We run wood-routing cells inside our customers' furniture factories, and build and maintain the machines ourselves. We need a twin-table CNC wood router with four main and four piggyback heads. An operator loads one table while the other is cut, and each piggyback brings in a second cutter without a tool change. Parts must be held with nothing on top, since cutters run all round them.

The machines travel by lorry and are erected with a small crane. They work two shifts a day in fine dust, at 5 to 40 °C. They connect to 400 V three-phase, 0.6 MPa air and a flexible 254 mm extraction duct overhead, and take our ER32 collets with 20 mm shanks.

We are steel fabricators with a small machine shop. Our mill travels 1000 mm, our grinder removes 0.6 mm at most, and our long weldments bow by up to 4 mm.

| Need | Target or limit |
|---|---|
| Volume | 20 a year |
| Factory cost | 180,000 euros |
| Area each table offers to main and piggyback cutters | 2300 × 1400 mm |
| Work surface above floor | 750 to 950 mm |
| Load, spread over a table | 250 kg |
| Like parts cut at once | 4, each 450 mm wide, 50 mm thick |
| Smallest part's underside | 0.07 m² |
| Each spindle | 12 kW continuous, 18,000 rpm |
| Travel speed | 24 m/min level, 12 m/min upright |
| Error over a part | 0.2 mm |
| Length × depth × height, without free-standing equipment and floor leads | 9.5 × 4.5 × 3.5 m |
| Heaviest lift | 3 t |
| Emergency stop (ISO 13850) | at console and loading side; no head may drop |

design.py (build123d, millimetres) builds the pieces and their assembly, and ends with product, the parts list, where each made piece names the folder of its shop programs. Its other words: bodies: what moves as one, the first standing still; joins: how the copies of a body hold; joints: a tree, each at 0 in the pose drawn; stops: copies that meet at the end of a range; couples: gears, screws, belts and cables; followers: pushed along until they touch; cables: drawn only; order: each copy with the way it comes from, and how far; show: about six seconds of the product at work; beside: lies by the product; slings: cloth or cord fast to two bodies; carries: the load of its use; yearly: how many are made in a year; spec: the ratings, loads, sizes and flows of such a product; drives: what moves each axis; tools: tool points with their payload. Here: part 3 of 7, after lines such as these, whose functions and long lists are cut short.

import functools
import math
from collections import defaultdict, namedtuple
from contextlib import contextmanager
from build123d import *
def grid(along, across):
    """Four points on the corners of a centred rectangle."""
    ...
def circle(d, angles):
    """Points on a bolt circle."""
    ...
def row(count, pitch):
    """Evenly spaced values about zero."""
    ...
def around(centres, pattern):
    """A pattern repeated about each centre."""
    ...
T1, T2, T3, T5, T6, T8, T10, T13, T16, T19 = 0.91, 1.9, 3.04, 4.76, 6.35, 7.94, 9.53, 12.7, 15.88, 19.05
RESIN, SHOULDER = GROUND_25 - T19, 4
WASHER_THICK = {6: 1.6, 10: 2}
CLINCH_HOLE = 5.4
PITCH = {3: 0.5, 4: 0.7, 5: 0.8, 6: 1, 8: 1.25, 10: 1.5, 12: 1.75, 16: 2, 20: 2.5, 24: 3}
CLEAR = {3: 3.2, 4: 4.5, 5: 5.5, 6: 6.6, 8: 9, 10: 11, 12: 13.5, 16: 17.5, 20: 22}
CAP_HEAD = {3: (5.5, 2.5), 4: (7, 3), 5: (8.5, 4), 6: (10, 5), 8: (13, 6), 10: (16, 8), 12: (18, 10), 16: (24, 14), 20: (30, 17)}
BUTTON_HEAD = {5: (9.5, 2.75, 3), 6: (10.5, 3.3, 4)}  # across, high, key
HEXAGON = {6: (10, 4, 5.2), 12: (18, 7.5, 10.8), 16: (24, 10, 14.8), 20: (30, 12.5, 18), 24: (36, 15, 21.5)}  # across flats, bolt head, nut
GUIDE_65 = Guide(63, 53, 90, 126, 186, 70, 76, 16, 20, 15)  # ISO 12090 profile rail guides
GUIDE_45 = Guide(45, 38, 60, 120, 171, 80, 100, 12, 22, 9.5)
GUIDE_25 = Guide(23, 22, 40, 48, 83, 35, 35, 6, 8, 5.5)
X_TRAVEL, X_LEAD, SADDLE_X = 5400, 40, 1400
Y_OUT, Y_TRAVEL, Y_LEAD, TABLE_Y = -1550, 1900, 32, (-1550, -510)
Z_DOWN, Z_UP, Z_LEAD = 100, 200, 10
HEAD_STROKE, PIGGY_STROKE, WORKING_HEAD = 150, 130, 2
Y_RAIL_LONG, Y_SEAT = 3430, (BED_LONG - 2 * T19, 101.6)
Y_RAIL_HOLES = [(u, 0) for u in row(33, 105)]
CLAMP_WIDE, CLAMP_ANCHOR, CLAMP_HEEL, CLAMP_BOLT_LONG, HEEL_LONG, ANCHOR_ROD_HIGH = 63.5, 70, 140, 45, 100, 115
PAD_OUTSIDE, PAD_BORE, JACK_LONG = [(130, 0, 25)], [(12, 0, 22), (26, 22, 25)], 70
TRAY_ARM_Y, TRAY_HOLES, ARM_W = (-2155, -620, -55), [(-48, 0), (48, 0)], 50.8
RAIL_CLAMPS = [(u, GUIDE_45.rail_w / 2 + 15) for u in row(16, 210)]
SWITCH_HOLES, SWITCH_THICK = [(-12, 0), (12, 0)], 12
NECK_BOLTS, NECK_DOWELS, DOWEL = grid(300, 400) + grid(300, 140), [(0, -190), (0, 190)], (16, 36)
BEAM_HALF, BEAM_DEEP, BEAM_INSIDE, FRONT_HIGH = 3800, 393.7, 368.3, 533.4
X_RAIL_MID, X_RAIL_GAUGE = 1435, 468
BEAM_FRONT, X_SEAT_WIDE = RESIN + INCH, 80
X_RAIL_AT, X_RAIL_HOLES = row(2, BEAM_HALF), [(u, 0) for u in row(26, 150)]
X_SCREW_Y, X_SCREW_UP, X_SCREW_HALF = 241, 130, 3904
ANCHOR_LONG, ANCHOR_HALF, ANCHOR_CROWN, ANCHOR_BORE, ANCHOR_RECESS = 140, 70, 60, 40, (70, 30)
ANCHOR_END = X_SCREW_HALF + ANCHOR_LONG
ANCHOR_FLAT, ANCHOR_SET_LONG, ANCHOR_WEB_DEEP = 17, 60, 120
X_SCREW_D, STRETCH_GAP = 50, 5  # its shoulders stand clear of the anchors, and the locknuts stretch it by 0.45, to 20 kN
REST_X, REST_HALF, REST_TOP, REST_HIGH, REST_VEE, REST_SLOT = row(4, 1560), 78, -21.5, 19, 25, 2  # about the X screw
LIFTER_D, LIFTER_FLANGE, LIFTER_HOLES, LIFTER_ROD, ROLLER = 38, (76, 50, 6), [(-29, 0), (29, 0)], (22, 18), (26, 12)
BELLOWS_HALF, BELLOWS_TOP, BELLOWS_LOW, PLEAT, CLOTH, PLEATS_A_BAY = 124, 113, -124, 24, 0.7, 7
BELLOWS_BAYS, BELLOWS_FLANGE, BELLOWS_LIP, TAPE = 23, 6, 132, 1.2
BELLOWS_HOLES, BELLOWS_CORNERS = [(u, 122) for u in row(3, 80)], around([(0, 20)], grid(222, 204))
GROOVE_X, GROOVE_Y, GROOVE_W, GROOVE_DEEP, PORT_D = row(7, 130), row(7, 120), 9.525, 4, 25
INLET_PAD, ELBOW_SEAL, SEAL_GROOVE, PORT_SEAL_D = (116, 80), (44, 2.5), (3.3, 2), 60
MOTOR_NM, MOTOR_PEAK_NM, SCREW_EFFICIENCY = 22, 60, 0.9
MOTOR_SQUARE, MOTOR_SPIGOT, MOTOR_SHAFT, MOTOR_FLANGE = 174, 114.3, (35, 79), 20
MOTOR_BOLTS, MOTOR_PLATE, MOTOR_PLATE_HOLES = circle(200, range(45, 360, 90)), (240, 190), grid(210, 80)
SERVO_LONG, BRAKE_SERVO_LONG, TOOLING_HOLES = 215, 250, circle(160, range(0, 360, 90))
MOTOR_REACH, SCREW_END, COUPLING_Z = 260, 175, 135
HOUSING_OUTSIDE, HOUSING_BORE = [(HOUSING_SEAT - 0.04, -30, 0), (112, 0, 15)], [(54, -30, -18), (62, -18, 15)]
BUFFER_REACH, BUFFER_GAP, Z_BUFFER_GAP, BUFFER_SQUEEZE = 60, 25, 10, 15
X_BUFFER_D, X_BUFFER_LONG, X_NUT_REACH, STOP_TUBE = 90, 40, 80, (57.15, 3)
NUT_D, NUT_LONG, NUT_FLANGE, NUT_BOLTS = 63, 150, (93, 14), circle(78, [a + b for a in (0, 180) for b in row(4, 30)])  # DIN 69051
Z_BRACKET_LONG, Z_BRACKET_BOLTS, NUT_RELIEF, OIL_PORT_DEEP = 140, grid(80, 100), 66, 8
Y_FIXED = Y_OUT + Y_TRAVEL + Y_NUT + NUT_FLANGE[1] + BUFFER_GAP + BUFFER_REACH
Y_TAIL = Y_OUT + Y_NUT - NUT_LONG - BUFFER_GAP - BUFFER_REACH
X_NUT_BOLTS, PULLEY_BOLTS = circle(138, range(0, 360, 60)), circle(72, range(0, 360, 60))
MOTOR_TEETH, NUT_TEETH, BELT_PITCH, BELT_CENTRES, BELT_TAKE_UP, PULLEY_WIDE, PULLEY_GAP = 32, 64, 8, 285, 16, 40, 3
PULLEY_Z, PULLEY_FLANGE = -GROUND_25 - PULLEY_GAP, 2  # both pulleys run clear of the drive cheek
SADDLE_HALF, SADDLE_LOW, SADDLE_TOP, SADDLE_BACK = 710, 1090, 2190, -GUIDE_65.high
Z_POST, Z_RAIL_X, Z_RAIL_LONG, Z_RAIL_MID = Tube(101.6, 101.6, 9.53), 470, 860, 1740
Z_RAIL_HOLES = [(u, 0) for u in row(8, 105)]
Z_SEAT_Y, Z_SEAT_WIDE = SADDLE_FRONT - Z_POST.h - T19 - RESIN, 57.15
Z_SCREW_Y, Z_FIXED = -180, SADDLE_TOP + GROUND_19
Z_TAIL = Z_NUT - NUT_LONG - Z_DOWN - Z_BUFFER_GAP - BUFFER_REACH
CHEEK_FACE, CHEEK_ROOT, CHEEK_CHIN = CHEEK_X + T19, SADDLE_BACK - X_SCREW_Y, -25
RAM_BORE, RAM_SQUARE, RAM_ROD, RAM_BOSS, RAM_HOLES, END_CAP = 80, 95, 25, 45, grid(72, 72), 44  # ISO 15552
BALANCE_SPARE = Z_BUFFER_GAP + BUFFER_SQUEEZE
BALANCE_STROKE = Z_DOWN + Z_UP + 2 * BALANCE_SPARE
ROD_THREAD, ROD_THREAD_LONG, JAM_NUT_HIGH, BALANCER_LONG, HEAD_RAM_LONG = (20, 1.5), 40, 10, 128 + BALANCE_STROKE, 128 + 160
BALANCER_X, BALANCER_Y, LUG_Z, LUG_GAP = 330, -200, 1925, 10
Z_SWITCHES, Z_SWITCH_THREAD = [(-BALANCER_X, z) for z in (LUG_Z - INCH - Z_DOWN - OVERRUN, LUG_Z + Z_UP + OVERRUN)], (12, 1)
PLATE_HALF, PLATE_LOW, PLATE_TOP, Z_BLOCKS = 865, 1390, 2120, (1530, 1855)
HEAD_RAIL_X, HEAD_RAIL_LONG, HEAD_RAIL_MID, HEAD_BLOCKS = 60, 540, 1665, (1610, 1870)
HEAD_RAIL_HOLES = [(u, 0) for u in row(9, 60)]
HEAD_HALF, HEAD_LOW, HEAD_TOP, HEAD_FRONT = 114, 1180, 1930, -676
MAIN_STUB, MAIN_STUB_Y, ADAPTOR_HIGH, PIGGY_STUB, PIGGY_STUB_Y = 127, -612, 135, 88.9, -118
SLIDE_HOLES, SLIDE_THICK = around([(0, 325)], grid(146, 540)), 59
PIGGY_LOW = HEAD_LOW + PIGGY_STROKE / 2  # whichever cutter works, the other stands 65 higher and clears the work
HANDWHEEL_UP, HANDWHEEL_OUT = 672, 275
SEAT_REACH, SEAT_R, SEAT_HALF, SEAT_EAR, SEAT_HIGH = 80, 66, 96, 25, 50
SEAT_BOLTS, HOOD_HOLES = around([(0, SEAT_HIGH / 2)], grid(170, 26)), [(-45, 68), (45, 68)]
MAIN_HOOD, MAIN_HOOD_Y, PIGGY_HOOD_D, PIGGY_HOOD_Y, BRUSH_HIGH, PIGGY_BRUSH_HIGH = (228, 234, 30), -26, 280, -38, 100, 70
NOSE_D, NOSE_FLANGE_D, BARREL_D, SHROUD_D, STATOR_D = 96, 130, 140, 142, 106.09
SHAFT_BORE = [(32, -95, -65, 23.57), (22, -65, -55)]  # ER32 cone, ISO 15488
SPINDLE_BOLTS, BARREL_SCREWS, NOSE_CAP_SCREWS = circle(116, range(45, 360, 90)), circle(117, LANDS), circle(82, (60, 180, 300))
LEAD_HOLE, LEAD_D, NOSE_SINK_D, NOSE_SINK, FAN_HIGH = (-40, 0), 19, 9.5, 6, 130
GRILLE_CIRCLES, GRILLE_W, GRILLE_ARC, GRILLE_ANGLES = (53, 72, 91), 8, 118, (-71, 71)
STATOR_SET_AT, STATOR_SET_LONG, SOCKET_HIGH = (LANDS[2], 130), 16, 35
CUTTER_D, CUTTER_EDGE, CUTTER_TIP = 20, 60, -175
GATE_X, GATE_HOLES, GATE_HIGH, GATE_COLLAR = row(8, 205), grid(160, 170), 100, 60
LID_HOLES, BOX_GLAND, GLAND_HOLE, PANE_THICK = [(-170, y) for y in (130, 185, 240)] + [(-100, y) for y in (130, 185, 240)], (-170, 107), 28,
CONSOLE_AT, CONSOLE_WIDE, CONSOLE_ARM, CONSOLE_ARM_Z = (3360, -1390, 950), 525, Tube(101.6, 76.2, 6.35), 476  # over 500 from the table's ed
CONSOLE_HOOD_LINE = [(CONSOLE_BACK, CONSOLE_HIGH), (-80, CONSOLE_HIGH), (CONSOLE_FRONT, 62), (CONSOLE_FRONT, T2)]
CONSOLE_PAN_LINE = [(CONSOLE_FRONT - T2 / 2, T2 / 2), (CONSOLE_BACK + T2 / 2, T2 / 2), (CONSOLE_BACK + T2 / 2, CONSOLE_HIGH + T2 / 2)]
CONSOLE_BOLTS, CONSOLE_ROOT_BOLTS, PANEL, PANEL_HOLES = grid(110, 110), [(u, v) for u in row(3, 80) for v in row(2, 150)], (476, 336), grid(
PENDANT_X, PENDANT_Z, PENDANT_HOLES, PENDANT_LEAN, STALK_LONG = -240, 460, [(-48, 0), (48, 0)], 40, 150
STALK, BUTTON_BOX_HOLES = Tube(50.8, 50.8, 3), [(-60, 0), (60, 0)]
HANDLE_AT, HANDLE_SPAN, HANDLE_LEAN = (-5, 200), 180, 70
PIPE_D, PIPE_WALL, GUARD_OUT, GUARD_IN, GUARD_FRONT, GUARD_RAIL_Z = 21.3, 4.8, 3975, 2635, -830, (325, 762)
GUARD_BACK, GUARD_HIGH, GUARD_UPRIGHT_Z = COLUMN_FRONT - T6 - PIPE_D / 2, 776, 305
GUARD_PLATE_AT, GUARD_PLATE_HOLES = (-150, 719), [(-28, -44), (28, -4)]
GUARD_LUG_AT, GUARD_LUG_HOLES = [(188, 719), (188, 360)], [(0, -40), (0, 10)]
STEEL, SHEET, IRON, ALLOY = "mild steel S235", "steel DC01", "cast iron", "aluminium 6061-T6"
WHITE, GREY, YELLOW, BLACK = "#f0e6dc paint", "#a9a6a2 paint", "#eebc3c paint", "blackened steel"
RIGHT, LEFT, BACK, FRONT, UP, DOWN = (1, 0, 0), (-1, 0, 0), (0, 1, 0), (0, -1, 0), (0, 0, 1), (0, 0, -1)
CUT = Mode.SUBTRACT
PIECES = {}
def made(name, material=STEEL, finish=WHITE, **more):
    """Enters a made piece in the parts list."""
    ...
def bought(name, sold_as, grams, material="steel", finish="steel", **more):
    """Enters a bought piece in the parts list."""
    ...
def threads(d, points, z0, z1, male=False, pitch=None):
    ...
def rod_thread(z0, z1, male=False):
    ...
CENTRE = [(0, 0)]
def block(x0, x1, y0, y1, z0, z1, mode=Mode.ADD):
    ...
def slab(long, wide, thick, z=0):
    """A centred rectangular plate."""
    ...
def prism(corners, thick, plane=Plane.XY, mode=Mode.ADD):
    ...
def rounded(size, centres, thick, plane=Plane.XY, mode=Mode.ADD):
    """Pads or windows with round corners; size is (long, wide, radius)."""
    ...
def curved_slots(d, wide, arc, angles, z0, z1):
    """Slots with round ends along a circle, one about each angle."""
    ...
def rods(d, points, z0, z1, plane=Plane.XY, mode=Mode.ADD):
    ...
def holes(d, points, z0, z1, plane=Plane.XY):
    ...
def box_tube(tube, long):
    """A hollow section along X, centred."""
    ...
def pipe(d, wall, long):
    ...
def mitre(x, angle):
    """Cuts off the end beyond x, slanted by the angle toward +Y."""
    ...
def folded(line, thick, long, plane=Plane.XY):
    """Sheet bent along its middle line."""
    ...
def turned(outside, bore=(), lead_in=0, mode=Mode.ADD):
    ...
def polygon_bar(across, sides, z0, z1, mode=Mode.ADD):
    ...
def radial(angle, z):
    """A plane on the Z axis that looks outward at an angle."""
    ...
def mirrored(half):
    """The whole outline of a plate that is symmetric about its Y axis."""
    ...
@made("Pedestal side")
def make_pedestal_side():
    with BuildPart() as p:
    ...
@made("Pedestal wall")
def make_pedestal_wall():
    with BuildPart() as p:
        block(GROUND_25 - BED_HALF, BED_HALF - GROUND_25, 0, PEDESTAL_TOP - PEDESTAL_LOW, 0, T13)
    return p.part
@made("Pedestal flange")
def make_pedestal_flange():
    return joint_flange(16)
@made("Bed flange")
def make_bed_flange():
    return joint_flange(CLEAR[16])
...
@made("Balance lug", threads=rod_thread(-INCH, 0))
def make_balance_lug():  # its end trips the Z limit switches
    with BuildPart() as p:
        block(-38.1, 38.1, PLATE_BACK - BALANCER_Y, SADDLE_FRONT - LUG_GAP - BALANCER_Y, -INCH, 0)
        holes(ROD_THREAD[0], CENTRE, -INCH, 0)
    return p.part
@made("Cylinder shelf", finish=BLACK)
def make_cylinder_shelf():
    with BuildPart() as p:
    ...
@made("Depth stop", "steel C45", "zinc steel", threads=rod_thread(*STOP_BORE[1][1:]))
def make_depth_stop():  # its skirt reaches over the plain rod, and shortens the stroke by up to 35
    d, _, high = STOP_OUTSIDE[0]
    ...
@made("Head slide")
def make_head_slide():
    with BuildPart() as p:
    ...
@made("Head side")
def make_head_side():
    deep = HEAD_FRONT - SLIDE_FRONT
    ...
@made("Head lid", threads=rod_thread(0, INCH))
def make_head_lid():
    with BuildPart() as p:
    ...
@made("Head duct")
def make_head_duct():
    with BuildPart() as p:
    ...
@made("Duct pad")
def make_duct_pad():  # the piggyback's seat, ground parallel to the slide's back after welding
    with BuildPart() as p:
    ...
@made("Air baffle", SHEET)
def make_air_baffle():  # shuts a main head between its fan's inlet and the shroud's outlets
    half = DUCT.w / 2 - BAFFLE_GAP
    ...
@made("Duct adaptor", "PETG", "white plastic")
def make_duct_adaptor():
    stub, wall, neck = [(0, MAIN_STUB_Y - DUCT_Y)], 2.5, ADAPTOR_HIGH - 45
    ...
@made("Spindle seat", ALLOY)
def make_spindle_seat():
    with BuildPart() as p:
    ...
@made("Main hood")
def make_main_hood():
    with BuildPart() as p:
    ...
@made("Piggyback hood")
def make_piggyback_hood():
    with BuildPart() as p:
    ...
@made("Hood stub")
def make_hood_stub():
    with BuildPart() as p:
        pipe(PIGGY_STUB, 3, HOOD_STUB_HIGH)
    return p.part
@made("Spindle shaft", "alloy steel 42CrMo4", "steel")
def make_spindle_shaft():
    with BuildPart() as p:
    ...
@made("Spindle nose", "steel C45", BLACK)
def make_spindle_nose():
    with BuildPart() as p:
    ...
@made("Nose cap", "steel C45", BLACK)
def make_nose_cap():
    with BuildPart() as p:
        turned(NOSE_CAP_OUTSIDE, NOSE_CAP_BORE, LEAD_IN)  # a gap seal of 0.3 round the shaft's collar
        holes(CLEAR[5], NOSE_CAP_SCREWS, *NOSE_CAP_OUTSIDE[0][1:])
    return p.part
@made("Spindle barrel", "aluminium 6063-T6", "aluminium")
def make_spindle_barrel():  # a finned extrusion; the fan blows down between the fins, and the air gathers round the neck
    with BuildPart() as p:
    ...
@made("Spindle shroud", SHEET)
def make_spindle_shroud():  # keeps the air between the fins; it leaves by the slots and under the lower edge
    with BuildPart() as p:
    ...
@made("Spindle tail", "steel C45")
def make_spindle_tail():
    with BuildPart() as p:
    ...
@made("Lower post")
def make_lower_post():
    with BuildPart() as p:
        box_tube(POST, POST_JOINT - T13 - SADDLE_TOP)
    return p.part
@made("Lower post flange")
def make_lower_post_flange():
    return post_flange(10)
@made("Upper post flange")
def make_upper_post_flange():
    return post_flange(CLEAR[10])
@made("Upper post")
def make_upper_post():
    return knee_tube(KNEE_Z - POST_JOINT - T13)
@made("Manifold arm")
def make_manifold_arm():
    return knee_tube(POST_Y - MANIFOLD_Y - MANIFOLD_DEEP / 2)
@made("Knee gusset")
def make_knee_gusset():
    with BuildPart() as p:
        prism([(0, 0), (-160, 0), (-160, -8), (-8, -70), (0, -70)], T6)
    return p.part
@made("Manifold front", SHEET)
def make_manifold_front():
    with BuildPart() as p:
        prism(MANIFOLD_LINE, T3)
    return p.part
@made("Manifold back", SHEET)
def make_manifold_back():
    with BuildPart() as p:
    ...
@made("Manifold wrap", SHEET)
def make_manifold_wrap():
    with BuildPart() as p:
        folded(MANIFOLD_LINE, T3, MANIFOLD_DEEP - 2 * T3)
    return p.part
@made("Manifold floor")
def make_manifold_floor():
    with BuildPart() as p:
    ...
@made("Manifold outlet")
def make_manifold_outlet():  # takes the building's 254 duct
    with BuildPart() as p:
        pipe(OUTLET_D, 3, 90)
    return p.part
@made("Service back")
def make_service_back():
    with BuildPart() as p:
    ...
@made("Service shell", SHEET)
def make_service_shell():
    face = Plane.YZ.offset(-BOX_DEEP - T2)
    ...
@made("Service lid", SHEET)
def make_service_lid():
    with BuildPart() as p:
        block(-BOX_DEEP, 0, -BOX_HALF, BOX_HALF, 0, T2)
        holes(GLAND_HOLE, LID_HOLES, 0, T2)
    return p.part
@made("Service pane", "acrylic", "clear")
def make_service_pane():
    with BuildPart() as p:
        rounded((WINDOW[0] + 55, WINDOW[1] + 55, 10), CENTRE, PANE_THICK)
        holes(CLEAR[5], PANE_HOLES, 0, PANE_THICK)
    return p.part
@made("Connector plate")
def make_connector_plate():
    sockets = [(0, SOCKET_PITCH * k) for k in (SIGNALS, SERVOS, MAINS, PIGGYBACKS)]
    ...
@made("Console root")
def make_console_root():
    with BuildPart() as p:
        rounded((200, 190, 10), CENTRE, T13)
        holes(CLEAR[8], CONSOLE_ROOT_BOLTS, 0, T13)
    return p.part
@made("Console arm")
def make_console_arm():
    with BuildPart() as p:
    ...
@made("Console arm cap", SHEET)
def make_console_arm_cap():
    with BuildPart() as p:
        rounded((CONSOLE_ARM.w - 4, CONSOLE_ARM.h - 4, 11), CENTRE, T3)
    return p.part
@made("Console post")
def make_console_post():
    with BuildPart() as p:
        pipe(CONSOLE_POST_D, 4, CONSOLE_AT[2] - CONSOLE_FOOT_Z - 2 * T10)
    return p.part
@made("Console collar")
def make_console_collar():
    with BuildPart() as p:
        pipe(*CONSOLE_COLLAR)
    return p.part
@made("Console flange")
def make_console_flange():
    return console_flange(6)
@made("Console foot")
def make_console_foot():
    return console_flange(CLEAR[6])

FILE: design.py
@made("Console pan", SHEET)
def make_console_pan():
    middle = [(0, CONSOLE_WIDE / 2)]
    with BuildPart() as p:
        folded(CONSOLE_PAN_LINE, T2, CONSOLE_WIDE)
        holes(GLAND_HOLE, middle, -T2, 0, Plane.XZ)
        holes(CLEAR[6], around(middle, CONSOLE_BOLTS), -T2, 0, Plane.XZ)
    return p.part


def console_slope():
    """The outer face of the hood's slope, in the hood's coordinates."""
    top, foot = (Vector(*p, CONSOLE_WIDE / 2) for p in CONSOLE_HOOD_LINE[1:3])
    return Plane((top + foot) / 2, UP, Vector(UP).cross(top - foot)).offset(T2 / 2)


@made("Console hood", SHEET)
def make_console_hood():
    with BuildPart() as p:
        folded(CONSOLE_HOOD_LINE, T2, CONSOLE_WIDE)
        rounded((PANEL[0] - 48, PANEL[1] - 48, 5), CENTRE, 3 * T2, console_slope().offset(-2 * T2), CUT)
        holes(CLINCH_HOLE, PANEL_HOLES, -2 * T2, T2, console_slope())
    return p.part


@made("Console side", SHEET)
def make_console_side():
    with BuildPart() as p:
        prism(CONSOLE_HOOD_LINE[1:3] + [(CONSOLE_HOOD_LINE[3][0], T2 / 2), CONSOLE_PAN_LINE[1], (CONSOLE_PAN_LINE[1][0], CONSOLE_HOOD_LINE[0][1])], T2)
        holes(CLEAR[6], around([HANDLE_AT], circle(HANDLE_SPAN, (HANDLE_LEAN, HANDLE_LEAN + 180))), 0, T2)
    return p.part


@made("Pendant foot")
def make_pendant_foot():
    with BuildPart() as p:
        rounded((130, 100, 8), CENTRE, T6)
        holes(CLEAR[8], PENDANT_HOLES + CENTRE, 0, T6)
    return p.part


@made("Pendant stalk")
def make_pendant_stalk():
    with BuildPart() as p:
        box_tube(STALK, 2 * STALK_LONG)
        mitre(0, 90 - PENDANT_LEAN)
    return p.part


@made("Pendant plate")
def make_pendant_plate():
    with BuildPart() as p:
        rounded((150, 70, 8), CENTRE, T6)
        holes(CLEAR[6], BUTTON_BOX_HOLES, 0, T6)
    return p.part


def guard_pipe(long):  # rails are sawn square, and the weld fills the corners at the posts
    with BuildPart() as p:
        pipe(PIPE_D, PIPE_WALL, long)
    return p.part


@made("Guard post", finish=YELLOW)
def make_guard_post():
    return guard_pipe(GUARD_HIGH)


@made("Guard upright", finish=YELLOW)
def make_guard_upright():
    return guard_pipe(GUARD_HIGH - GUARD_UPRIGHT_Z)


@made("Guard front rail", finish=YELLOW)
def make_guard_front_rail():
    return guard_pipe(GUARD_OUT - GUARD_IN - PIPE_D)


@made("Guard side rail", finish=YELLOW)
def make_guard_side_rail():
    return guard_pipe(GUARD_BACK - GUARD_FRONT - PIPE_D)


@made("Guard back rail", finish=YELLOW)
def make_guard_back_rail():
    return guard_pipe(980)


@made("Guard spur", finish=YELLOW)
def make_guard_spur():
    return guard_pipe(125)


@made("Guard plate", finish=YELLOW)
def make_guard_plate():
    with BuildPart() as p:
        rounded((100, 124, 4), CENTRE, T6)
        holes(CLEAR[8], GUARD_PLATE_HOLES, 0, T6)
    return p.part


@made("Guard lug", finish=YELLOW)
def make_guard_lug():
    with BuildPart() as p:
        rounded((86, 114, 4), [(28, 0)], T6)
        holes(CLEAR[8], GUARD_LUG_HOLES, 0, T6)
    return p.part


# ================================================================ standard parts
@functools.cache
def make_cap_screw(d, long):
    head, key = CAP_HEAD[d]
    with BuildPart() as p:
        turned([(d, -long, 0), (head, 0, d)])
        polygon_bar(key, 6, 0.45 * d, d, CUT)
    return p.part


@functools.cache
def make_button_screw(d, long):
    head, high, key = BUTTON_HEAD[d]
    with BuildPart() as p:
        turned([(d, -long, 0), (head, 0, 0.4 * high, 0.9 * head), (0.9 * head, 0.4 * high, high, head / 2)])
        polygon_bar(key, 6, 0.4 * high, high, CUT)
    return p.part


def hexagon_bolt(d, long):
    with BuildPart() as p:
        polygon_bar(HEXAGON[d][0], 6, 0, HEXAGON[d][1])
        rods(d, CENTRE, -long, 0)
    return p.part


def hexagon_nut(d, high=None):
    with BuildPart() as p:
        polygon_bar(HEXAGON[d][0], 6, 0, high or HEXAGON[d][2])
        holes(d, CENTRE, 0, HEXAGON[d][2])
    return p.part


def ring(outside, bore=(), lead_in=0):
    with BuildPart() as p:
        turned(outside, bore, lead_in)
    return p.part

def standard(name, size):
    PIECES[name] = {"bought": size}
    return functools.cache


@standard("Jack screw", f"ISO4017 M24x{JACK_LONG}")
def make_jack_screw():
    return hexagon_bolt(24, JACK_LONG)


@standard("Jack nut", "ISO4032 M24")
def make_jack_nut():
    return hexagon_nut(24)


@standard("Clamp bolt", f"ISO4017 M12x{CLAMP_BOLT_LONG}")
def make_clamp_bolt():
    return hexagon_bolt(12, CLAMP_BOLT_LONG)


@standard("Heel screw", f"ISO4017 M16x{HEEL_LONG}")
def make_heel_screw():
    return hexagon_bolt(16, HEEL_LONG)


@bought("Floor anchor", "anchor rod M20", 280, finish="zinc steel", threads=threads(20, CENTRE, 0, ANCHOR_ROD_HIGH, True))
def make_floor_anchor():  # only what stands above the floor
    return ring([(20, 0, ANCHOR_ROD_HIGH)])


@standard("Floor nut", "ISO4032 M20")
def make_floor_nut():
    return hexagon_nut(20)


@standard("Jam nut", "ISO4035 M20x1.5")
def make_jam_nut():
    return hexagon_nut(ROD_THREAD[0], JAM_NUT_HIGH)


@standard("Tile washer", "ISO7089 M6")
def make_tile_washer():
    return ring([(12, 0, WASHER_THICK[6])], [(6.4, 0, WASHER_THICK[6])])


@standard("Slot washer", "ISO7089 M10")
def make_slot_washer():
    return ring([(20, 0, WASHER_THICK[10])], [(10.5, 0, WASHER_THICK[10])])


@standard("Clinch nut", "CLINCH M4")
def make_clinch_nut():
    return ring([(CLINCH_HOLE, -0.9, 0), (7.9, 0, 2)], [(4, -0.9, 2)])


@standard("Chain nut", "ISO7040 M6")
def make_chain_nut():
    with BuildPart() as p:
        add(hexagon_nut(6))
        turned([(9.4, HEXAGON[6][2], 7, 8)], [(6, HEXAGON[6][2], 7)])
    return p.part


def set_screw(d, long):
    with BuildPart() as p:
        rods(d, CENTRE, -long, 0)
        polygon_bar(d / 2, 6, -d / 2, 0, CUT)
    return p.part


@standard("Anchor set screw", f"ISO4026 M12x{ANCHOR_SET_LONG}")
def make_anchor_set_screw():
    return set_screw(12, ANCHOR_SET_LONG)


@standard("Anchor nut", "ISO4032 M12")
def make_anchor_nut():
    return hexagon_nut(12)


@standard("Stator set screw", f"ISO4026 M6x{STATOR_SET_LONG}")
def make_stator_set_screw():
    return set_screw(6, STATOR_SET_LONG)


@standard("Elbow seal", "ORING 44x2.5")
def make_elbow_seal():
    with BuildPart() as p:
        Torus(sum(ELBOW_SEAL) / 2, ELBOW_SEAL[1] / 2)
    return p.part


@standard("Dowel", "ISO2338 16x36")
def make_dowel():
    return ring([(DOWEL[0], 0, DOWEL[1])], lead_in=1.6)


# ================================================================ profile rail guides
def rail_outline(guide, play=0):
    half, high = guide.rail_w / 2 + play, guide.rail_h
    return mirrored([(half, -play), (half, 0.3 * high), (0.75 * half, 0.42 * high), (0.75 * half, 0.58 * high), (half, 0.7 * high), (half, high + play)])


def guide_rail(guide, long, fixings, d, sink):
    with BuildPart() as p:
        prism(rail_outline(guide), long, Plane.YZ.offset(-long / 2))
        if sink:
            holes(CLEAR[d], fixings, 0, guide.rail_h)
            holes(CAP_HEAD[d][0] + 1, fixings, guide.rail_h - sink, guide.rail_h)
        else:
            holes(d, fixings, 0, 1.5 * d)
    return p.part


def guide_block(guide):
    with BuildPart() as p:
        block(-0.38 * guide.block_l, 0.38 * guide.block_l, -guide.block_w / 2, guide.block_w / 2, guide.under, guide.high)
        block(-guide.block_l / 2, guide.block_l / 2, -0.93 * guide.rail_w, 0.93 * guide.rail_w, guide.under, guide.high - 2)  # end caps and wipers
        prism(rail_outline(guide, 0.05), guide.block_l, Plane.YZ.offset(-guide.block_l / 2), CUT)
        holes(guide.screw, grid(guide.along, guide.across), guide.high - guide.tapped, guide.high)
    return p.part


EPOXY = "steel-filled epoxy casting resin for machine ways, 160 MPa, poured"


def rail_bedding(guide, long, wide, fixings, shoulder=True, outboard=None):
    """What is cast under a rail; its shoulder lies at -Y, and its other edge `outboard` from the rail's middle."""
    edge = outboard or wide / 2
    with BuildPart() as p:
        block(-long / 2, long / 2, edge - wide, edge, -RESIN, 0)
        if shoulder:
            block(-long / 2, long / 2, edge - wide, -guide.rail_w / 2, 0, SHOULDER)
        holes(CLEAR[guide.screw], fixings, -RESIN, 0)
    return p.part


@bought("X rail bedding", EPOXY, 3200, "epoxy resin", WHITE)
def make_x_rail_bedding():
    return rail_bedding(GUIDE_65, BEAM_HALF, X_SEAT_WIDE, X_RAIL_HOLES, outboard=(FRONT_HIGH - X_RAIL_GAUGE) / 2)


@bought("Y rail bedding", EPOXY, 3300, "epoxy resin", WHITE)
def make_y_rail_bedding():  # its rail is clocked parallel to the master rail
    return rail_bedding(GUIDE_45, *Y_SEAT, Y_RAIL_HOLES, shoulder=False)


@bought("Y master bedding", EPOXY, 3900, "epoxy resin", WHITE)
def make_y_master_bedding():
    with BuildPart() as p:
        add(rail_bedding(GUIDE_45, *Y_SEAT, Y_RAIL_HOLES))
        holes(CLEAR[6], RAIL_CLAMPS, -RESIN, 0)
    return p.part


@bought("Z rail bedding", EPOXY, 490, "epoxy resin", WHITE)
def make_z_rail_bedding():
    return rail_bedding(GUIDE_45, Z_RAIL_LONG, Z_SEAT_WIDE, Z_RAIL_HOLES)


@bought("Block bedding", EPOXY, 140, "epoxy resin", WHITE)
def make_block_bedding():  # the four of a slide are cast in one plane
    with BuildPart() as p:
        slab(GUIDE_45.block_w, 130, RESIN)
        holes(CLEAR[12], grid(GUIDE_45.across, GUIDE_45.along), 0, RESIN)
    return p.part


def block_threads(guide):
    return threads(guide.screw, grid(guide.along, guide.across), guide.high, guide.high - guide.tapped)


SIZE_65, SIZE_45, SIZE_25 = (f"profile rail linear guide size {n}, preloaded, with wipers and lubricant packs" for n in (65, 45, 25))
SINK_45, SINK_25 = 17, 9


@bought("X rail", SIZE_65, 85500, threads=threads(16, X_RAIL_HOLES, 0, 24))
def make_x_rail():  # tapped from below; two matched lengths butt to make one way
    return guide_rail(GUIDE_65, BEAM_HALF, X_RAIL_HOLES, 16, 0)


@bought("X block", SIZE_65, 8500, finish=BLACK, threads=block_threads(GUIDE_65))
def make_x_block():
    return guide_block(GUIDE_65)


@bought("Y rail", SIZE_45, 37000, finish=BLACK)
def make_y_rail():
    return guide_rail(GUIDE_45, Y_RAIL_LONG, Y_RAIL_HOLES, 12, SINK_45)


@bought("Z rail", SIZE_45, 9200)
def make_z_rail():
    return guide_rail(GUIDE_45, Z_RAIL_LONG, Z_RAIL_HOLES, 12, SINK_45)


@bought("Guide block", SIZE_45, 4200, finish=BLACK, threads=block_threads(GUIDE_45))
def make_guide_block():
    return guide_block(GUIDE_45)


@bought("Head rail", SIZE_25, 1800)
def make_head_rail():
    return guide_rail(GUIDE_25, HEAD_RAIL_LONG, HEAD_RAIL_HOLES, 6, SINK_25)


@bought("Head block", SIZE_25, 590, threads=block_threads(GUIDE_25))
def make_head_block():
    return guide_block(GUIDE_25)


# ================================================================ ball screws and their bearings
Y_BALL_SCREW, Z_BALL_SCREW = (f"ground ball screw 40 x {lead} with preloaded double nut" for lead in (Y_LEAD, Z_LEAD))
X_BALL_SCREW = f"ground ball screw 50 x {X_LEAD} with rotating nut in a flanged bearing unit"
LOCK_THREAD = threads(30, CENTRE, 12, 36, True, 1.5)
OIL_PORT = [{"male": False, "d": 6, "pitch": PITCH[6], "from": [-NUT_FLANGE[0] / 2, 0, NUT_FLANGE[1] / 2], "to": [OIL_PORT_DEEP - NUT_FLANGE[0] / 2, 0, NUT_FLANGE[1] / 2]}]
ANCHOR_SEAT = ANCHOR_END - ANCHOR_RECESS[1]


def ball_screw(span):
    return ring([(30, -span - 6, -span - 1.6), (28.6, -span - 1.6, -span), (30.01, -span, 16 - span), (40, 16 - span, -18), (30.01, -18, 12), (30, 12, 36), (25, 36, SCREW_END)])


def ball_nut():
    with BuildPart() as p:
        turned([(NUT_D - 0.04, -NUT_LONG, 0), (NUT_FLANGE[0], 0, NUT_FLANGE[1])], [(40.1, -NUT_LONG, NUT_FLANGE[1])])
        holes(CLEAR[8], NUT_BOLTS, 0, NUT_FLANGE[1])
        port = radial(180, NUT_FLANGE[1] / 2)
        holes(6, CENTRE, NUT_FLANGE[0] / 2 - OIL_PORT_DEEP, NUT_FLANGE[0], port)  # oil port
        holes(3, CENTRE, 0, NUT_FLANGE[0], port)
    return p.part


@bought("Y ball screw", Y_BALL_SCREW, 21800, threads=LOCK_THREAD)
def make_y_ball_screw():
    return ball_screw(Y_FIXED - Y_TAIL)


@bought("Y ball nut", Y_BALL_SCREW, 2700, threads=OIL_PORT)
def make_y_ball_nut():
    return ball_nut()


@bought("Z ball screw", Z_BALL_SCREW, 6200, threads=LOCK_THREAD)
def make_z_ball_screw():
    return ball_screw(Z_FIXED - Z_TAIL)


@bought("Z ball nut", Z_BALL_SCREW, 2700)
def make_z_ball_nut():
    return ball_nut()


@bought("X ball screw", X_BALL_SCREW, 115000, threads=[t for s in (-1, 1) for t in threads(40, CENTRE, s * (ANCHOR_SEAT - STRETCH_GAP), s * (ANCHOR_SEAT + 22), True, 1.5)])
def make_x_ball_screw():
    shoulder, seat, end = X_SCREW_HALF - STRETCH_GAP, ANCHOR_SEAT - STRETCH_GAP, ANCHOR_SEAT + 22
    with BuildPart() as p:
        turned([(40, -end, -seat), (39.95, -seat, -shoulder), (X_SCREW_D, -shoulder, shoulder), (39.95, shoulder, seat), (40, seat, end)])
        for z in row(2, 2 * ANCHOR_END - ANCHOR_LONG):
            block(-20, 20, ANCHOR_FLAT, 25, z - 15, z + 15, CUT)  # flats for the set screws
    return p.part


@bought("X ball nut", X_BALL_SCREW, 3600, threads=threads(8, PULLEY_BOLTS, PULLEY_Z, PULLEY_Z + 20))
def make_x_ball_nut():
    with BuildPart() as p:
        turned([(57.96, PULLEY_Z - 8, PULLEY_Z), (88, PULLEY_Z, 0), (100, 0, 55), (88, 55, X_NUT_REACH)], [(X_SCREW_D + 0.1, PULLEY_Z - 8, X_NUT_REACH)])
        holes(8, PULLEY_BOLTS, PULLEY_Z, PULLEY_Z + 20)
    return p.part


@bought("X nut bearing", X_BALL_SCREW, 3200)
def make_x_nut_bearing():
    with BuildPart() as p:
        turned([(116, -15, 0), (156, 0, 16), (116, 16, 70)], [(88.1, -15, -0.05), (100.1, -0.05, 55.05), (88.1, 55.05, 70)])
        holes(CLEAR[10], X_NUT_BOLTS, 0, 16)
    return p.part


TAIL_BEARING = "hybrid ceramic angular contact spindle bearing 7205C P4, greased, non-contact seals, 30000 rpm"
THRUST_PAIR, NOSE_PAIR = "sealed angular contact bearing pair 30TAC62 DF", "hybrid ceramic angular contact spindle bearing pair 7008C DB P4, light preload, greased, non-contact seals"


@bought("Thrust inner ring", THRUST_PAIR, 150)
def make_thrust_inner_ring():
    return ring([(42, -18, 12)], [(30, -18, 12)])


@bought("Thrust outer ring", THRUST_PAIR, 320)
def make_thrust_outer_ring():
    return ring([(62, -18, 12)], [(52, -18, -17.7), (42.1, -17.7, 11.7), (52, 11.7, 12)])


@bought("Support inner ring", "ball bearing 6206-2RS", 65)
def make_support_inner_ring():
    return ring([(40.4, -16, -12), (50, -12, -4), (40.4, -4, 0)], [(30, -16, 0)])


@bought("Support outer ring", "ball bearing 6206-2RS", 140)
def make_support_outer_ring():
    return ring([(62, -16, 0)], [(52, -16, -15.7), (40.5, -15.7, -12.03), (50.1, -12.03, -3.97), (40.5, -3.97, -0.3), (52, -0.3, 0)])


@bought("Circlip", "circlip DIN 471 30 x 1.5", 4, "spring steel", BLACK, flexible=True)
def make_circlip():
    with BuildPart() as p:
        turned([(36, 0.05, 1.55)], [(28.6, 0.05, 1.55)])
        block(-1.5, 1.5, 0, 20, 0, 2, CUT)
    return p.part


def slotted_nut(d, outside, z0, z1):
    with BuildPart() as p:
        turned([(outside, z0, z1)], [(d, z0, z1)])
        with Locations((0, 0, z1)):
            with PolarLocations(outside / 2, 4):
                Box(4, 5, z1 - z0, mode=CUT)
    return p.part


@bought("Screw locknut", "precision locknut M30 x 1.5", 130, finish=BLACK, threads=threads(30, CENTRE, 12, 34, pitch=1.5))
def make_screw_locknut():
    return slotted_nut(30, 45, 12, 34)


@bought("Locknut", "precision locknut M40 x 1.5", 120, finish=BLACK, threads=threads(40, CENTRE, 0, 14, pitch=1.5))
def make_locknut():
    return slotted_nut(40, 55, 0, 14)


@bought("Buffer", "push-in urethane buffer ring, bore 42", 85, "TPU", "#d9a441 plastic")
def make_buffer():  # stands on a bearing housing, clear of the screw
    throat, face, _ = HOUSING_BORE[0]
    return ring([(62, -BUFFER_REACH, face - 8), (76, face - 8, face), (throat + 0.4, face, face + 8)], [(42, -BUFFER_REACH, face + 8)])


@bought("X buffer", "urethane buffer on a clip collar, bore 50", 210, "TPU", "#d9a441 plastic")
def make_x_buffer():
    return ring([(X_BUFFER_D, -X_BUFFER_LONG, 0)], [(X_SCREW_D, -X_BUFFER_LONG, 0)])


LIFTER = "non-rotating gas spring lifter 400 N, flanged"
LIFTER_TOP, LIFTER_STROKE = X_SCREW_UP + REST_LOW + REST_SLOT, X_SCREW_UP + REST_LOW - LIFTER_FLANGE[2]
LIFTER_GUIDE, LIFTER_PISTON = 40, 20


def lifter_rod(play, z0, z1, mode=Mode.ADD):
    with BuildSketch(Plane.XY.offset(z0)) as shape:
        Circle((LIFTER_ROD[0] + play) / 2)
        Rectangle(LIFTER_D, LIFTER_ROD[1] + play, mode=Mode.INTERSECT)
    extrude(shape.sketch, z1 - z0, mode=mode)


@bought("Rest lifter", LIFTER, 750, finish=BLACK)
def make_rest_lifter():  # shimmed to the screw's line at erection
    floor = -LIFTER_GUIDE - LIFTER_PISTON - LIFTER_STROKE
    with BuildPart() as p:
        slab(*LIFTER_FLANGE)
        rods(LIFTER_D, CENTRE, floor - 25, 0)
        holes(30, CENTRE, floor, -LIFTER_GUIDE)
        lifter_rod(0.1, -LIFTER_GUIDE, LIFTER_FLANGE[2], CUT)
        holes(CLEAR[6], LIFTER_HOLES, 0, LIFTER_FLANGE[2])
    return p.part


@bought("Lifter rod", LIFTER, 450, finish="chrome", threads=threads(6, CENTRE, LIFTER_TOP, LIFTER_TOP - 15))
def make_lifter_rod():
    with BuildPart() as p:
        lifter_rod(0, -LIFTER_GUIDE, LIFTER_TOP)
        rods(29.9, CENTRE, -LIFTER_GUIDE - LIFTER_PISTON, -LIFTER_GUIDE)
        holes(6, CENTRE, LIFTER_TOP - 15, LIFTER_TOP)
    return p.part


@bought("Rest roller", "sealed needle cam follower KR26", 60, threads=threads(ROLLER_THREAD[0], CENTRE, 0, -23, True, ROLLER_THREAD[1]))
def make_rest_roller():  # ring and stud as one
    d, wide = ROLLER
    with BuildPart() as p:
        turned([(ROLLER_THREAD[0], -23, 0), (17, 0, 0.6), (d, 0.6, 0.6 + wide)])
        polygon_bar(5, 6, wide - 4, wide + 1, CUT)
    return p.part


@bought("Coupling", "disc coupling with clamp hubs 25 x 35, keyed, 100 Nm", 1400)
def make_coupling():
    with BuildPart() as p:
        turned([(78, 0, 38), (60, 38, 52), (78, 52, 90)], [(25, 0, 43), (MOTOR_SHAFT[0], 43, 90)])
        block(-5, 5, 0, 20.8, 43, 90, CUT)
    return p.part


@bought("Limit switch", "inductive proximity switch, 8 mm range, 24 V PNP", 40, "PBT-GF30", "#e0b020 plastic")
def make_limit_switch():
    with BuildPart() as p:
        slab(40, 26, SWITCH_THICK)
        holes(CLEAR[4], SWITCH_HOLES, 0, SWITCH_THICK)
        holes(8, SWITCH_HOLES, 7, SWITCH_THICK)
    return p.part


@bought("Z limit switch", "inductive proximity switch M12 x 1, 4 mm range, 24 V PNP, with locknut", 30, "brass C360", "chrome",
        threads=threads(Z_SWITCH_THREAD[0], CENTRE, 0, -26, True, Z_SWITCH_THREAD[1]))
def make_z_limit_switch():  # screwed in to 2.5 from the balance lug
    with BuildPart() as p:
        rods(Z_SWITCH_THREAD[0], CENTRE, -26, 24)
        polygon_bar(17, 6, 0, 4)
    return p.part


# ================================================================ servos and belt
SERVO = f"AC servo motor {MOTOR_NM} Nm 3.8 kW 400 V with encoder"
BRAKE_SERVO = SERVO + " and 24 V spring brake of 28 Nm"
SERVO_PLUG_Y = MOTOR_SQUARE / 2 + 28


def servo_case(long):
    with BuildPart() as p:
        rounded((MOTOR_SQUARE, MOTOR_SQUARE, 12), CENTRE, MOTOR_FLANGE)
        polygon_bar(MOTOR_SQUARE - 2, 8, MOTOR_FLANGE, long)
        rods(MOTOR_SPIGOT - 0.04, CENTRE, -4, 0)
        rods(42, [(0, long - 40)], -SERVO_PLUG_Y, 0, Plane.XZ)  # power socket
        holes(CLEAR[12], MOTOR_BOLTS, 0, MOTOR_FLANGE)
        holes(MOTOR_SHAFT[0] + 0.1, CENTRE, -4, long)
        holes(92, CENTRE, 34.95, 185.05)
    return p.part


def servo_rotor(long):
    d, out = MOTOR_SHAFT
    with BuildPart() as p:
        turned([(d, -out, 35), (90, 35, 185), (d, 185, long - 1)])
        block(-5, 5, 0, d / 2 + 3, 4 - out, -20)  # key 10 x 8, DIN 6885
    return p.part


def encoder_cap():
    with BuildPart() as p:
        turned([(160, 0, 44, 156), (156, 44, 50, 144)], [(60, 0, 30)])
        rods(26, [(0, 22)], 15 - SERVO_PLUG_Y, -40, Plane.XZ)  # feedback socket
    return p.part


@bought("Servo motor", SERVO, 20500, finish="black paint")
def make_servo_motor():
    return servo_case(SERVO_LONG)


@bought("Servo rotor", SERVO, 7500)
def make_servo_rotor():
    return servo_rotor(SERVO_LONG)


@bought("Servo encoder", SERVO, 900, "PBT-GF30", "#c0281e plastic")
def make_servo_encoder():
    return encoder_cap()


@bought("Brake servo motor", BRAKE_SERVO, 26000, finish="black paint")
def make_brake_servo_motor():
    return servo_case(BRAKE_SERVO_LONG)


@bought("Brake servo rotor", BRAKE_SERVO, 8000)
def make_brake_servo_rotor():
    return servo_rotor(BRAKE_SERVO_LONG)


@bought("Brake servo encoder", BRAKE_SERVO, 900, "PBT-GF30", "#c0281e plastic")
def make_brake_servo_encoder():
    return encoder_cap()


def tip_radius(teeth):
    return teeth * BELT_PITCH / (2 * math.pi) - 0.686  # HTD 8M, ISO 13050


def pulley(teeth, bore):
    with BuildPart() as p:
        with BuildSketch():
            Circle(tip_radius(teeth))
            with PolarLocations(tip_radius(teeth) - 1.2, teeth):
                Trapezoid(5.6, 4.4, 75, rotation=90, mode=CUT)
        extrude(amount=-PULLEY_WIDE)
        holes(bore, CENTRE, -PULLEY_WIDE, 0)
    return p.part


@bought("Nut pulley", f"timing pulley HTD 8M, {NUT_TEETH} teeth", 1750, ALLOY, "aluminium")
def make_nut_pulley():
    with BuildPart() as p:
        add(pulley(NUT_TEETH, 58))
        holes(CLEAR[8], PULLEY_BOLTS, -PULLEY_WIDE, 0)
    return p.part


@bought("Motor pulley", f"timing pulley HTD 8M, {MOTOR_TEETH} teeth, two flanges, keyed taper clamp bush", 1100)
def make_motor_pulley():
    with BuildPart() as p:
        add(pulley(MOTOR_TEETH, MOTOR_SHAFT[0]))
        for z in (-PULLEY_WIDE, -PULLEY_FLANGE):
            turned([(88, z, z + PULLEY_FLANGE)], [(70, z, z + PULLEY_FLANGE)])
        block(-5, 5, 0, 20.8, -PULLEY_WIDE, 0, CUT)
    return p.part


@bought("Timing belt", "timing belt HTD 960-8M-30", 110, "rubber", "black rubber")
def make_timing_belt():  # drawn without its teeth
    with BuildPart() as p:
        for back, mode in ((2.6, Mode.ADD), (0, CUT)):
            large, small = tip_radius(NUT_TEETH) + back, tip_radius(MOTOR_TEETH) + back
            lean = math.asin((large - small) / BELT_CENTRES)
            (ax, ay), (bx, by) = ((r * math.cos(lean), y + r * math.sin(lean)) for r, y in ((large, 0), (small, BELT_CENTRES)))
            with BuildSketch(Plane.XY.offset(-5)):
                with BuildLine():
                    ThreePointArc((-ax, ay), (0, -large), (ax, ay))
                    Line((ax, ay), (bx, by))
                    ThreePointArc((bx, by), (0, BELT_CENTRES + small), (-bx, by))
                    Line((-bx, by), (-ax, ay))
                make_face()
            extrude(amount=-30, mode=mode)
    return p.part


# ================================================================ air cylinders and slides
BALANCE_CYLINDER = f"pneumatic cylinder ISO 15552 80 x {BALANCE_STROKE}"
HEAD_CYLINDER = "pneumatic cylinder ISO 15552 80 x 160, extended through rod, throttles, piloted check valve, two reed switches"
AIR_SLIDE = f"pneumatic slide 50 x {PIGGY_STROKE} with worm-set depth stop, throttles, piloted check valve, two reed switches"
HEAD_RAM_Z, PISTON_THICK, PORT_OUT, REED_OUT = PLATE_TOP + T16, 40, RAM_SQUARE / 2 + 18, RAM_BORE / 2 + 12
HEAD_ROD_END, BALANCE_ROD_END, STOP_UP_AT = HEAD_TOP - 24 - HEAD_RAM_Z, LUG_Z - 24 - SADDLE_TOP, HEAD_RAM_LONG + HEAD_STROKE
STOP_THREAD = (STOP_UP_AT + 10, STOP_UP_AT + 85)


def cylinder_body(long, through):
    with BuildPart() as p:
        for z in (0, long - END_CAP):
            slab(RAM_SQUARE, RAM_SQUARE, END_CAP, z)
            rods(18, [(0, z + END_CAP / 2)], 0, PORT_OUT, Plane.YZ)  # push-in fitting
        turned([(RAM_BOSS, -12, 0), (RAM_BORE + 6, 0, long)])
        rods(10, RAM_HOLES, END_CAP, long - END_CAP)
        holes(RAM_BORE, CENTRE, END_CAP, long - END_CAP)
        holes(RAM_ROD + 0.1, CENTRE, -12, long if through else END_CAP)
        holes(10, RAM_HOLES, 0, 17)
    return p.part


@bought("Balance cylinder", BALANCE_CYLINDER, 3300, ALLOY, "aluminium", threads=threads(10, RAM_HOLES, 0, 17))
def make_balance_cylinder():
    return cylinder_body(BALANCER_LONG, False)


@bought("Balance piston", BALANCE_CYLINDER, 2100, finish="chrome", threads=rod_thread(BALANCE_ROD_END + ROD_THREAD_LONG, BALANCE_ROD_END, True))
def make_balance_piston():
    shoulder, piston = BALANCE_ROD_END + ROD_THREAD_LONG, END_CAP + Z_DOWN + BALANCE_SPARE
    return ring([(ROD_THREAD[0], BALANCE_ROD_END, shoulder), (RAM_ROD, shoulder, piston), (RAM_BORE - 0.1, piston, piston + PISTON_THICK)])


@bought("Head cylinder", HEAD_CYLINDER, 2600, ALLOY, "aluminium", threads=threads(10, RAM_HOLES, 0, 17))
def make_head_cylinder():
    with BuildPart() as p:
        add(cylinder_body(HEAD_RAM_LONG, True))
        for z in (60, 60 + HEAD_STROKE):
            block(-8, 8, -REED_OUT, -RAM_BORE / 2 - 1, z, z + 28)  # reed switch
    return p.part


@bought("Head piston", HEAD_CYLINDER, 3300, finish="chrome", threads=rod_thread(HEAD_ROD_END + ROD_THREAD_LONG, HEAD_ROD_END, True) + rod_thread(*STOP_THREAD, True))
def make_head_piston():
    shoulder, top = HEAD_ROD_END + ROD_THREAD_LONG, HEAD_RAM_LONG - END_CAP
    return ring([(ROD_THREAD[0], HEAD_ROD_END, shoulder), (RAM_ROD, shoulder, top - PISTON_THICK), (RAM_BORE - 0.1, top - PISTON_THICK, top),
                 (RAM_ROD, top, STOP_THREAD[0]), (ROD_THREAD[0], *STOP_THREAD)])


SLIDE_ROD_Z, SLIDE_TABLE_LOW, SLIDE_REEDS = 41, PIGGY_LOW - HEAD_LOW, (465, 465 + PIGGY_STROKE)
SLIDE_SEAT_BOLTS = around([(0, SLIDE_TABLE_LOW)], SEAT_BOLTS)


@bought("Air slide", AIR_SLIDE, 6200, ALLOY, WHITE)
def make_air_slide():
    with BuildPart() as p:
        block(-85, 85, 20, 640, 0, 14)
        prism(mirrored([(22, 14), (34, 31)]), 350, Plane.XZ.offset(-420))
        block(-30, 30, 420, 640, 14, 70)
        block(-38, 38, 640, HANDWHEEL_UP + 32, 6, 80)
        rods(32, [(0, HANDWHEEL_UP)], 80, HANDWHEEL_OUT - 25)
        for up in SLIDE_REEDS:
            block(-40, -30, up - 14, up + 14, SLIDE_ROD_Z - 8, SLIDE_ROD_Z + 8)  # reed switch
        holes(14.1, [(0, HANDWHEEL_UP)], 30, HANDWHEEL_OUT)
        holes(16.1, [(0, SLIDE_ROD_Z)], -450, -420, Plane.XZ)
        holes(50, [(0, SLIDE_ROD_Z)], -480 - PIGGY_STROKE, -450, Plane.XZ)
        holes(CLEAR[8], SLIDE_HOLES, 0, 14)
        holes(14.5, SLIDE_HOLES, 7, 14)
    return p.part


@bought("Slide table", AIR_SLIDE, 5200, ALLOY, WHITE, threads=threads(10, SLIDE_SEAT_BOLTS, SLIDE_THICK, SLIDE_THICK - 22))
def make_slide_table():
    with BuildPart() as p:
        block(-SEAT_HALF, SEAT_HALF, SLIDE_TABLE_LOW, SLIDE_TABLE_LOW + 70, 30, SLIDE_THICK)
        block(-62, 62, SLIDE_TABLE_LOW, 400, 17, SLIDE_THICK)
        prism(mirrored([(22.05, 14), (34.1, 31.05)]), 400, Plane.XZ.offset(-420), CUT)
        rods(16, [(0, SLIDE_ROD_Z)], -450 - PIGGY_STROKE, -400, Plane.XZ)
        rods(49.9, [(0, SLIDE_ROD_Z)], -480 - PIGGY_STROKE, -450 - PIGGY_STROKE, Plane.XZ)
        holes(10, SLIDE_SEAT_BOLTS, SLIDE_THICK - 22, SLIDE_THICK)
    return p.part


@bought("Handwheel", AIR_SLIDE, 520, finish="zinc steel")
def make_handwheel():
    with BuildPart() as p:
        turned([(14, 30 - HANDWHEEL_OUT, -25), (30, -25, 0), (86, 0, 14)], [(64, 6, 14)])
        holes(18, circle(46, range(0, 360, 72)), 0, 14)
    return p.part


# ================================================================ spindle parts
FRAMELESS = "frameless two-pole spindle motor 12 kW 400 V 18000 rpm with thermistor and balancing rings"


@bought("Spindle stator", FRAMELESS, 5600, finish="copper")
def make_spindle_stator():
    return ring([(96, 48, 75), (STATOR_D, 75, 185), (96, 185, 207)], [(66, 48, 75), (60, 75, 185), (66, 185, 207)])


@bought("Spindle rotor", FRAMELESS, 1600)
def make_spindle_rotor():  # on its shaft it is balanced to G1, ISO 21940, at the ring on each end
    return ring([(56, 67, 75), (59.4, 75, 185), (56, 185, 193)], [(40, 67, 75), (36, 75, 185), (40, 185, 193)])


@bought("Nose inner ring", NOSE_PAIR, 140)
def make_nose_inner_ring():
    return ring([(49, -52, -22)], [(40, -52, -22)])


@bought("Nose outer ring", NOSE_PAIR, 250)
def make_nose_outer_ring():
    return ring([(68, -52, -22)], [(59, -52, -51.7), (49.1, -51.7, -22.3), (59, -22.3, -22)])


@bought("Tail inner ring", TAIL_BEARING, 55)
def make_tail_inner_ring():
    return ring([(33.6, 0, 4), (42, 4, 11), (33.6, 11, 15)], [(25, 0, 15)])


@bought("Tail outer ring", TAIL_BEARING, 75)
def make_tail_outer_ring():
    return ring([(52, 0, 15)], [(43.4, 0, 0.3), (33.7, 0.3, 3.97), (42.1, 3.97, 11.03), (33.7, 11.03, 14.7), (43.4, 14.7, 15)])


@bought("Wave spring", "wave spring washer 51 x 43, free height 5, 300 N", 6, "spring steel")
def make_wave_spring():
    return ring([(51, 236, 239)], [(44, 236, 239)])


@bought("Collet", "ER32 slit collet clamp 20, ISO 15488", 90, "spring steel")
def make_collet():
    d, low, high, small = SHAFT_BORE[0]
    with BuildPart() as p:
        turned([(25, low - 10, low - 4, d), (d, low - 4, low), (d, low, high, small)], [(CUTTER_D, low - 10, high)])
        block(-d, d, -0.4, 0.4, low - 10, high - 6, CUT)
        block(-0.4, 0.4, -d, d, low - 4, high, CUT)
    return p.part


@bought("Collet nut", "ER32 clamping nut", 150, finish=BLACK, threads=threads(40, CENTRE, -95, -82, pitch=1.5))
def make_collet_nut():
    return ring([(44, -105, -101, 50), (50, -101, -82)], [(25, -105, -99, 32), (40, -99, -82)])


@bought("Router cutter", "carbide router cutter 20 x 60 x 110, two flutes", 220)
def make_router_cutter():
    with BuildPart() as p:
        rods(CUTTER_D, CENTRE, CUTTER_TIP, SHAFT_BORE[0][2])
        for side in (-1, 1):
            prism([(side * 3, 0), (side * 12, side * 2), (side * 12, side * 12), (side * -2, side * 12)], CUTTER_EDGE, Plane.XY.offset(CUTTER_TIP), CUT)
    return p.part


@bought("Spindle fan", "two-stage brushless cooling fan 48 V 160 W, 240 m3/h at 900 Pa, in a cowl with keyed motor socket and earth terminal", 1900, ALLOY, WHITE)
def make_spindle_fan():
    with BuildPart() as p:
        turned([(SHROUD_D, 0, 14), (SHROUD_D, 14, 30, 104), (104, 30, FAN_HIGH)], [(SHROUD_D - 4, 0, 13), (SHROUD_D - 4, 13, 29, 100), (100, 29, FAN_HIGH - 3)])
        rods(44, CENTRE, 0, FAN_HIGH)  # the fan's motor
        rods(15, BARREL_SCREWS, 0, 30)
        rods(26, [LEAD_HOLE], 0, FAN_HIGH)
        rods(32, [LEAD_HOLE], FAN_HIGH, FAN_HIGH + SOCKET_HIGH)
        block(-34, 34, -70, -46, 36, 110)
        for d in GRILLE_CIRCLES:
            curved_slots(d, GRILLE_W, GRILLE_ARC, GRILLE_ANGLES, FAN_HIGH - 3, FAN_HIGH)  # inlet
        holes(CLEAR[5], BARREL_SCREWS, 0, 6)
        holes(10, BARREL_SCREWS, 6, 30)
        holes(LEAD_D, [LEAD_HOLE], 0, FAN_HIGH + SOCKET_HIGH)
    return p.part


BRISTLE = "#dcc3b2 plastic"  # the bristles, which bend over the work, are drawn as a solid skirt


@bought("Main brush", "strip brush skirt on a band clip, 228 x 234", 300, "PA6", BRISTLE)
def make_main_brush():
    with BuildPart() as p:
        for grow, mode in ((3, Mode.ADD), (0, CUT)):
            for z, flare in ((0, 0), (-16, 0), (-BRUSH_HIGH, 10)):
                with BuildSketch(Plane.XY.offset(z)):
                    RectangleRounded(MAIN_HOOD[0] + 2 * (grow + flare), MAIN_HOOD[1] + 2 * (grow + flare), MAIN_HOOD[2] + grow + flare)
            loft(ruled=True, mode=mode)
    return p.part


@bought("Piggyback brush", "strip brush skirt on a band clip, 280 round", 300, "PA6", BRISTLE)
def make_piggyback_brush():
    d = PIGGY_HOOD_D
    return ring([(d + 32, -PIGGY_BRUSH_HIGH, -16, d + 6), (d + 6, -16, 0)], [(d + 26, -PIGGY_BRUSH_HIGH, -16, d), (d, -16, 0)])


# ================================================================ dust and vacuum
def blast_gate(d, reach):
    """The blade's frame and its cylinder lie toward the front."""
    with BuildPart() as p:
        slab(186, 196, 14, -14)
        rods(d, CENTRE, -GATE_HIGH, 0)
        rods(d + 14, CENTRE, -GATE_COLLAR, 25 - GATE_COLLAR)  # the hose is pushed up to this collar
        block(-66, 66, -reach, -98, -12, -2)
        block(-52, 52, 14 - reach, -98, -12, -5, CUT)
        block(-14, 14, -reach, 14 - reach, -44, -12)
        rods(24, [(0, -30)], 110, reach - 14, Plane.XZ)
        holes(d - 6, CENTRE, -GATE_HIGH, 0)
        holes(CLEAR[6], GATE_HOLES, -14, 0)
    return p.part


@bought("Main gate", "air-opened, spring-closed blast gate 127 with an overriding closing port", 1900, ALLOY, "aluminium")
def make_main_gate():
    return blast_gate(MAIN_STUB, 330)


@bought("Piggyback gate", "air-opened, spring-closed blast gate 89", 1800, ALLOY, "aluminium")
def make_piggyback_gate():
    return blast_gate(PIGGY_STUB, 270)


VACUUM_TAIL, ELBOW_DOWN, VALVE_LOW, VALVE_HIGH, TAIL_OUT = 63, 99, 42, 262, 70

@bought("Vacuum elbow", "flanged elbow with a 63 hose tail", 650, ALLOY, BLACK)
def make_vacuum_elbow():
    with BuildPart() as p:
        slab(116, 56, 8, -8)
        rods(56, CENTRE, -ELBOW_DOWN, 0)
        block(-34, 34, -34, 34, -ELBOW_DOWN - 34, 34 - ELBOW_DOWN)
        rods(VACUUM_TAIL, [(0, -ELBOW_DOWN)], 0, TAIL_OUT, Plane.XZ)
        holes(40, CENTRE, -ELBOW_DOWN, 0)
        holes(55, [(0, -ELBOW_DOWN)], -28, TAIL_OUT, Plane.XZ)
        holes(CLEAR[6], TRAY_HOLES, -8, 0)
        with BuildSketch():
            Circle(ELBOW_SEAL[0] / 2 + SEAL_GROOVE[0])
            Circle(ELBOW_SEAL[0] / 2, mode=CUT)
        extrude(amount=-SEAL_GROOVE[1], mode=CUT)  # squeezes its O-ring by a fifth
    return p.part


@bought("Port seal", "closed-cell EPDM foam washer 60 x 25 x 9", 3, "foam", "black rubber")
def make_port_seal():  # the tile squeezes it to the skin's thickness
    return ring([(PORT_SEAL_D, 0, 9)], [(PORT_D, 0, 9)])


@bought("Vacuum valve", "3/2 vacuum solenoid valve 24 V 12 W with 63 hose tails and vacuum switch", 1900, ALLOY, WHITE)
def make_vacuum_valve():
    with BuildPart() as p:
        slab(116, 64, 8)
        rods(68, CENTRE, 0, VALVE_HIGH + 40)
        rods(VACUUM_TAIL, [(0, VALVE_LOW)], 0, TAIL_OUT, Plane.XZ)
        rods(VACUUM_TAIL, [(0, VALVE_HIGH)], -TAIL_OUT, 0, Plane.XZ)
        holes(58, CENTRE, 10, VALVE_HIGH + 32)
        holes(54, [(0, VALVE_LOW)], 0, TAIL_OUT, Plane.XZ)
        holes(54, [(0, VALVE_HIGH)], -TAIL_OUT, 0, Plane.XZ)
        holes(CLEAR[6], TRAY_HOLES, 0, 8)
    return p.part


PUMP_SET, PUMP_PORT = "belt-driven vacuum blower set 7.5 kW, 250 m3/h, 60 kPa, with filter", (170, 900, 120)


@bought("Vacuum blower", PUMP_SET, 170000, finish="#d8d2cc paint")
def make_vacuum_blower():
    with BuildPart() as p:
        block(0, 920, 0, 840, 0, 80)
        prism([(0, 80), (920, 80), (920, 540), (880, 585), (90, 605), (0, 490)], 110, Plane.XZ.offset(-110))  # belt guard
        block(60, 340, 170, 500, 80, 300)
        rounded((300, 400, 140), [(680, 280)], 440, Plane.XZ.offset(-550))
        block(580, 780, 150, 510, 80, 160)
        rods(220, [(170, 720)], 80, 590)  # filter
        rods(VACUUM_TAIL, [PUMP_PORT[::2]], -PUMP_PORT[1], -720, Plane.XZ)
    return p.part


@bought("Blower motor", PUMP_SET, 70000, IRON, "dark grey paint")
def make_blower_motor():
    with BuildPart() as p:
        turned([(60, -390, -350), (270, -350, -30), (270, -30, 0, 210)])
        with Locations((0, 0, -200)):
            with PolarLocations(138, 16):
                Box(20, 6, 260)
        block(-110, 110, -160, -90, -320, -60)
        block(-50, 50, 120, 180, -250, -150)
    return p.part


# ================================================================ bellows and chain
BELLOWS_LONG = {"left": ANCHOR_END + SADDLE_X - CHEEK_FACE, "right": ANCHOR_END - SADDLE_X - CHEEK_FACE}
BELLOWS_OUTER = {"left": (0, BELLOWS_FLANGE), "right": (BELLOWS_LONG["right"], BELLOWS_LONG["right"] - BELLOWS_FLANGE)}
BELLOWS = "pleated bellows of coated fabric with stiffeners and steel end frames"


def arch(outer, inner):
    """The bellows' section between two depths under its crest."""
    (a, top_a), (b, top_b) = ((BELLOWS_HALF - deep, BELLOWS_TOP - deep) for deep in (outer, inner))
    return [(a, BELLOWS_LOW), (a, top_a), (-a, top_a), (-a, BELLOWS_LOW), (-b, BELLOWS_LOW), (-b, top_b), (b, top_b), (b, BELLOWS_LOW)]


def bellows_lip():
    with BuildSketch() as lip:
        with Locations((0, (BELLOWS_TOP + BELLOWS_LIP) / 2)):
            Rectangle(2 * BELLOWS_HALF, BELLOWS_LIP - BELLOWS_TOP)
        with Locations(*BELLOWS_HOLES):
            Circle(CLEAR[6] / 2, mode=CUT)
    return lip.sketch
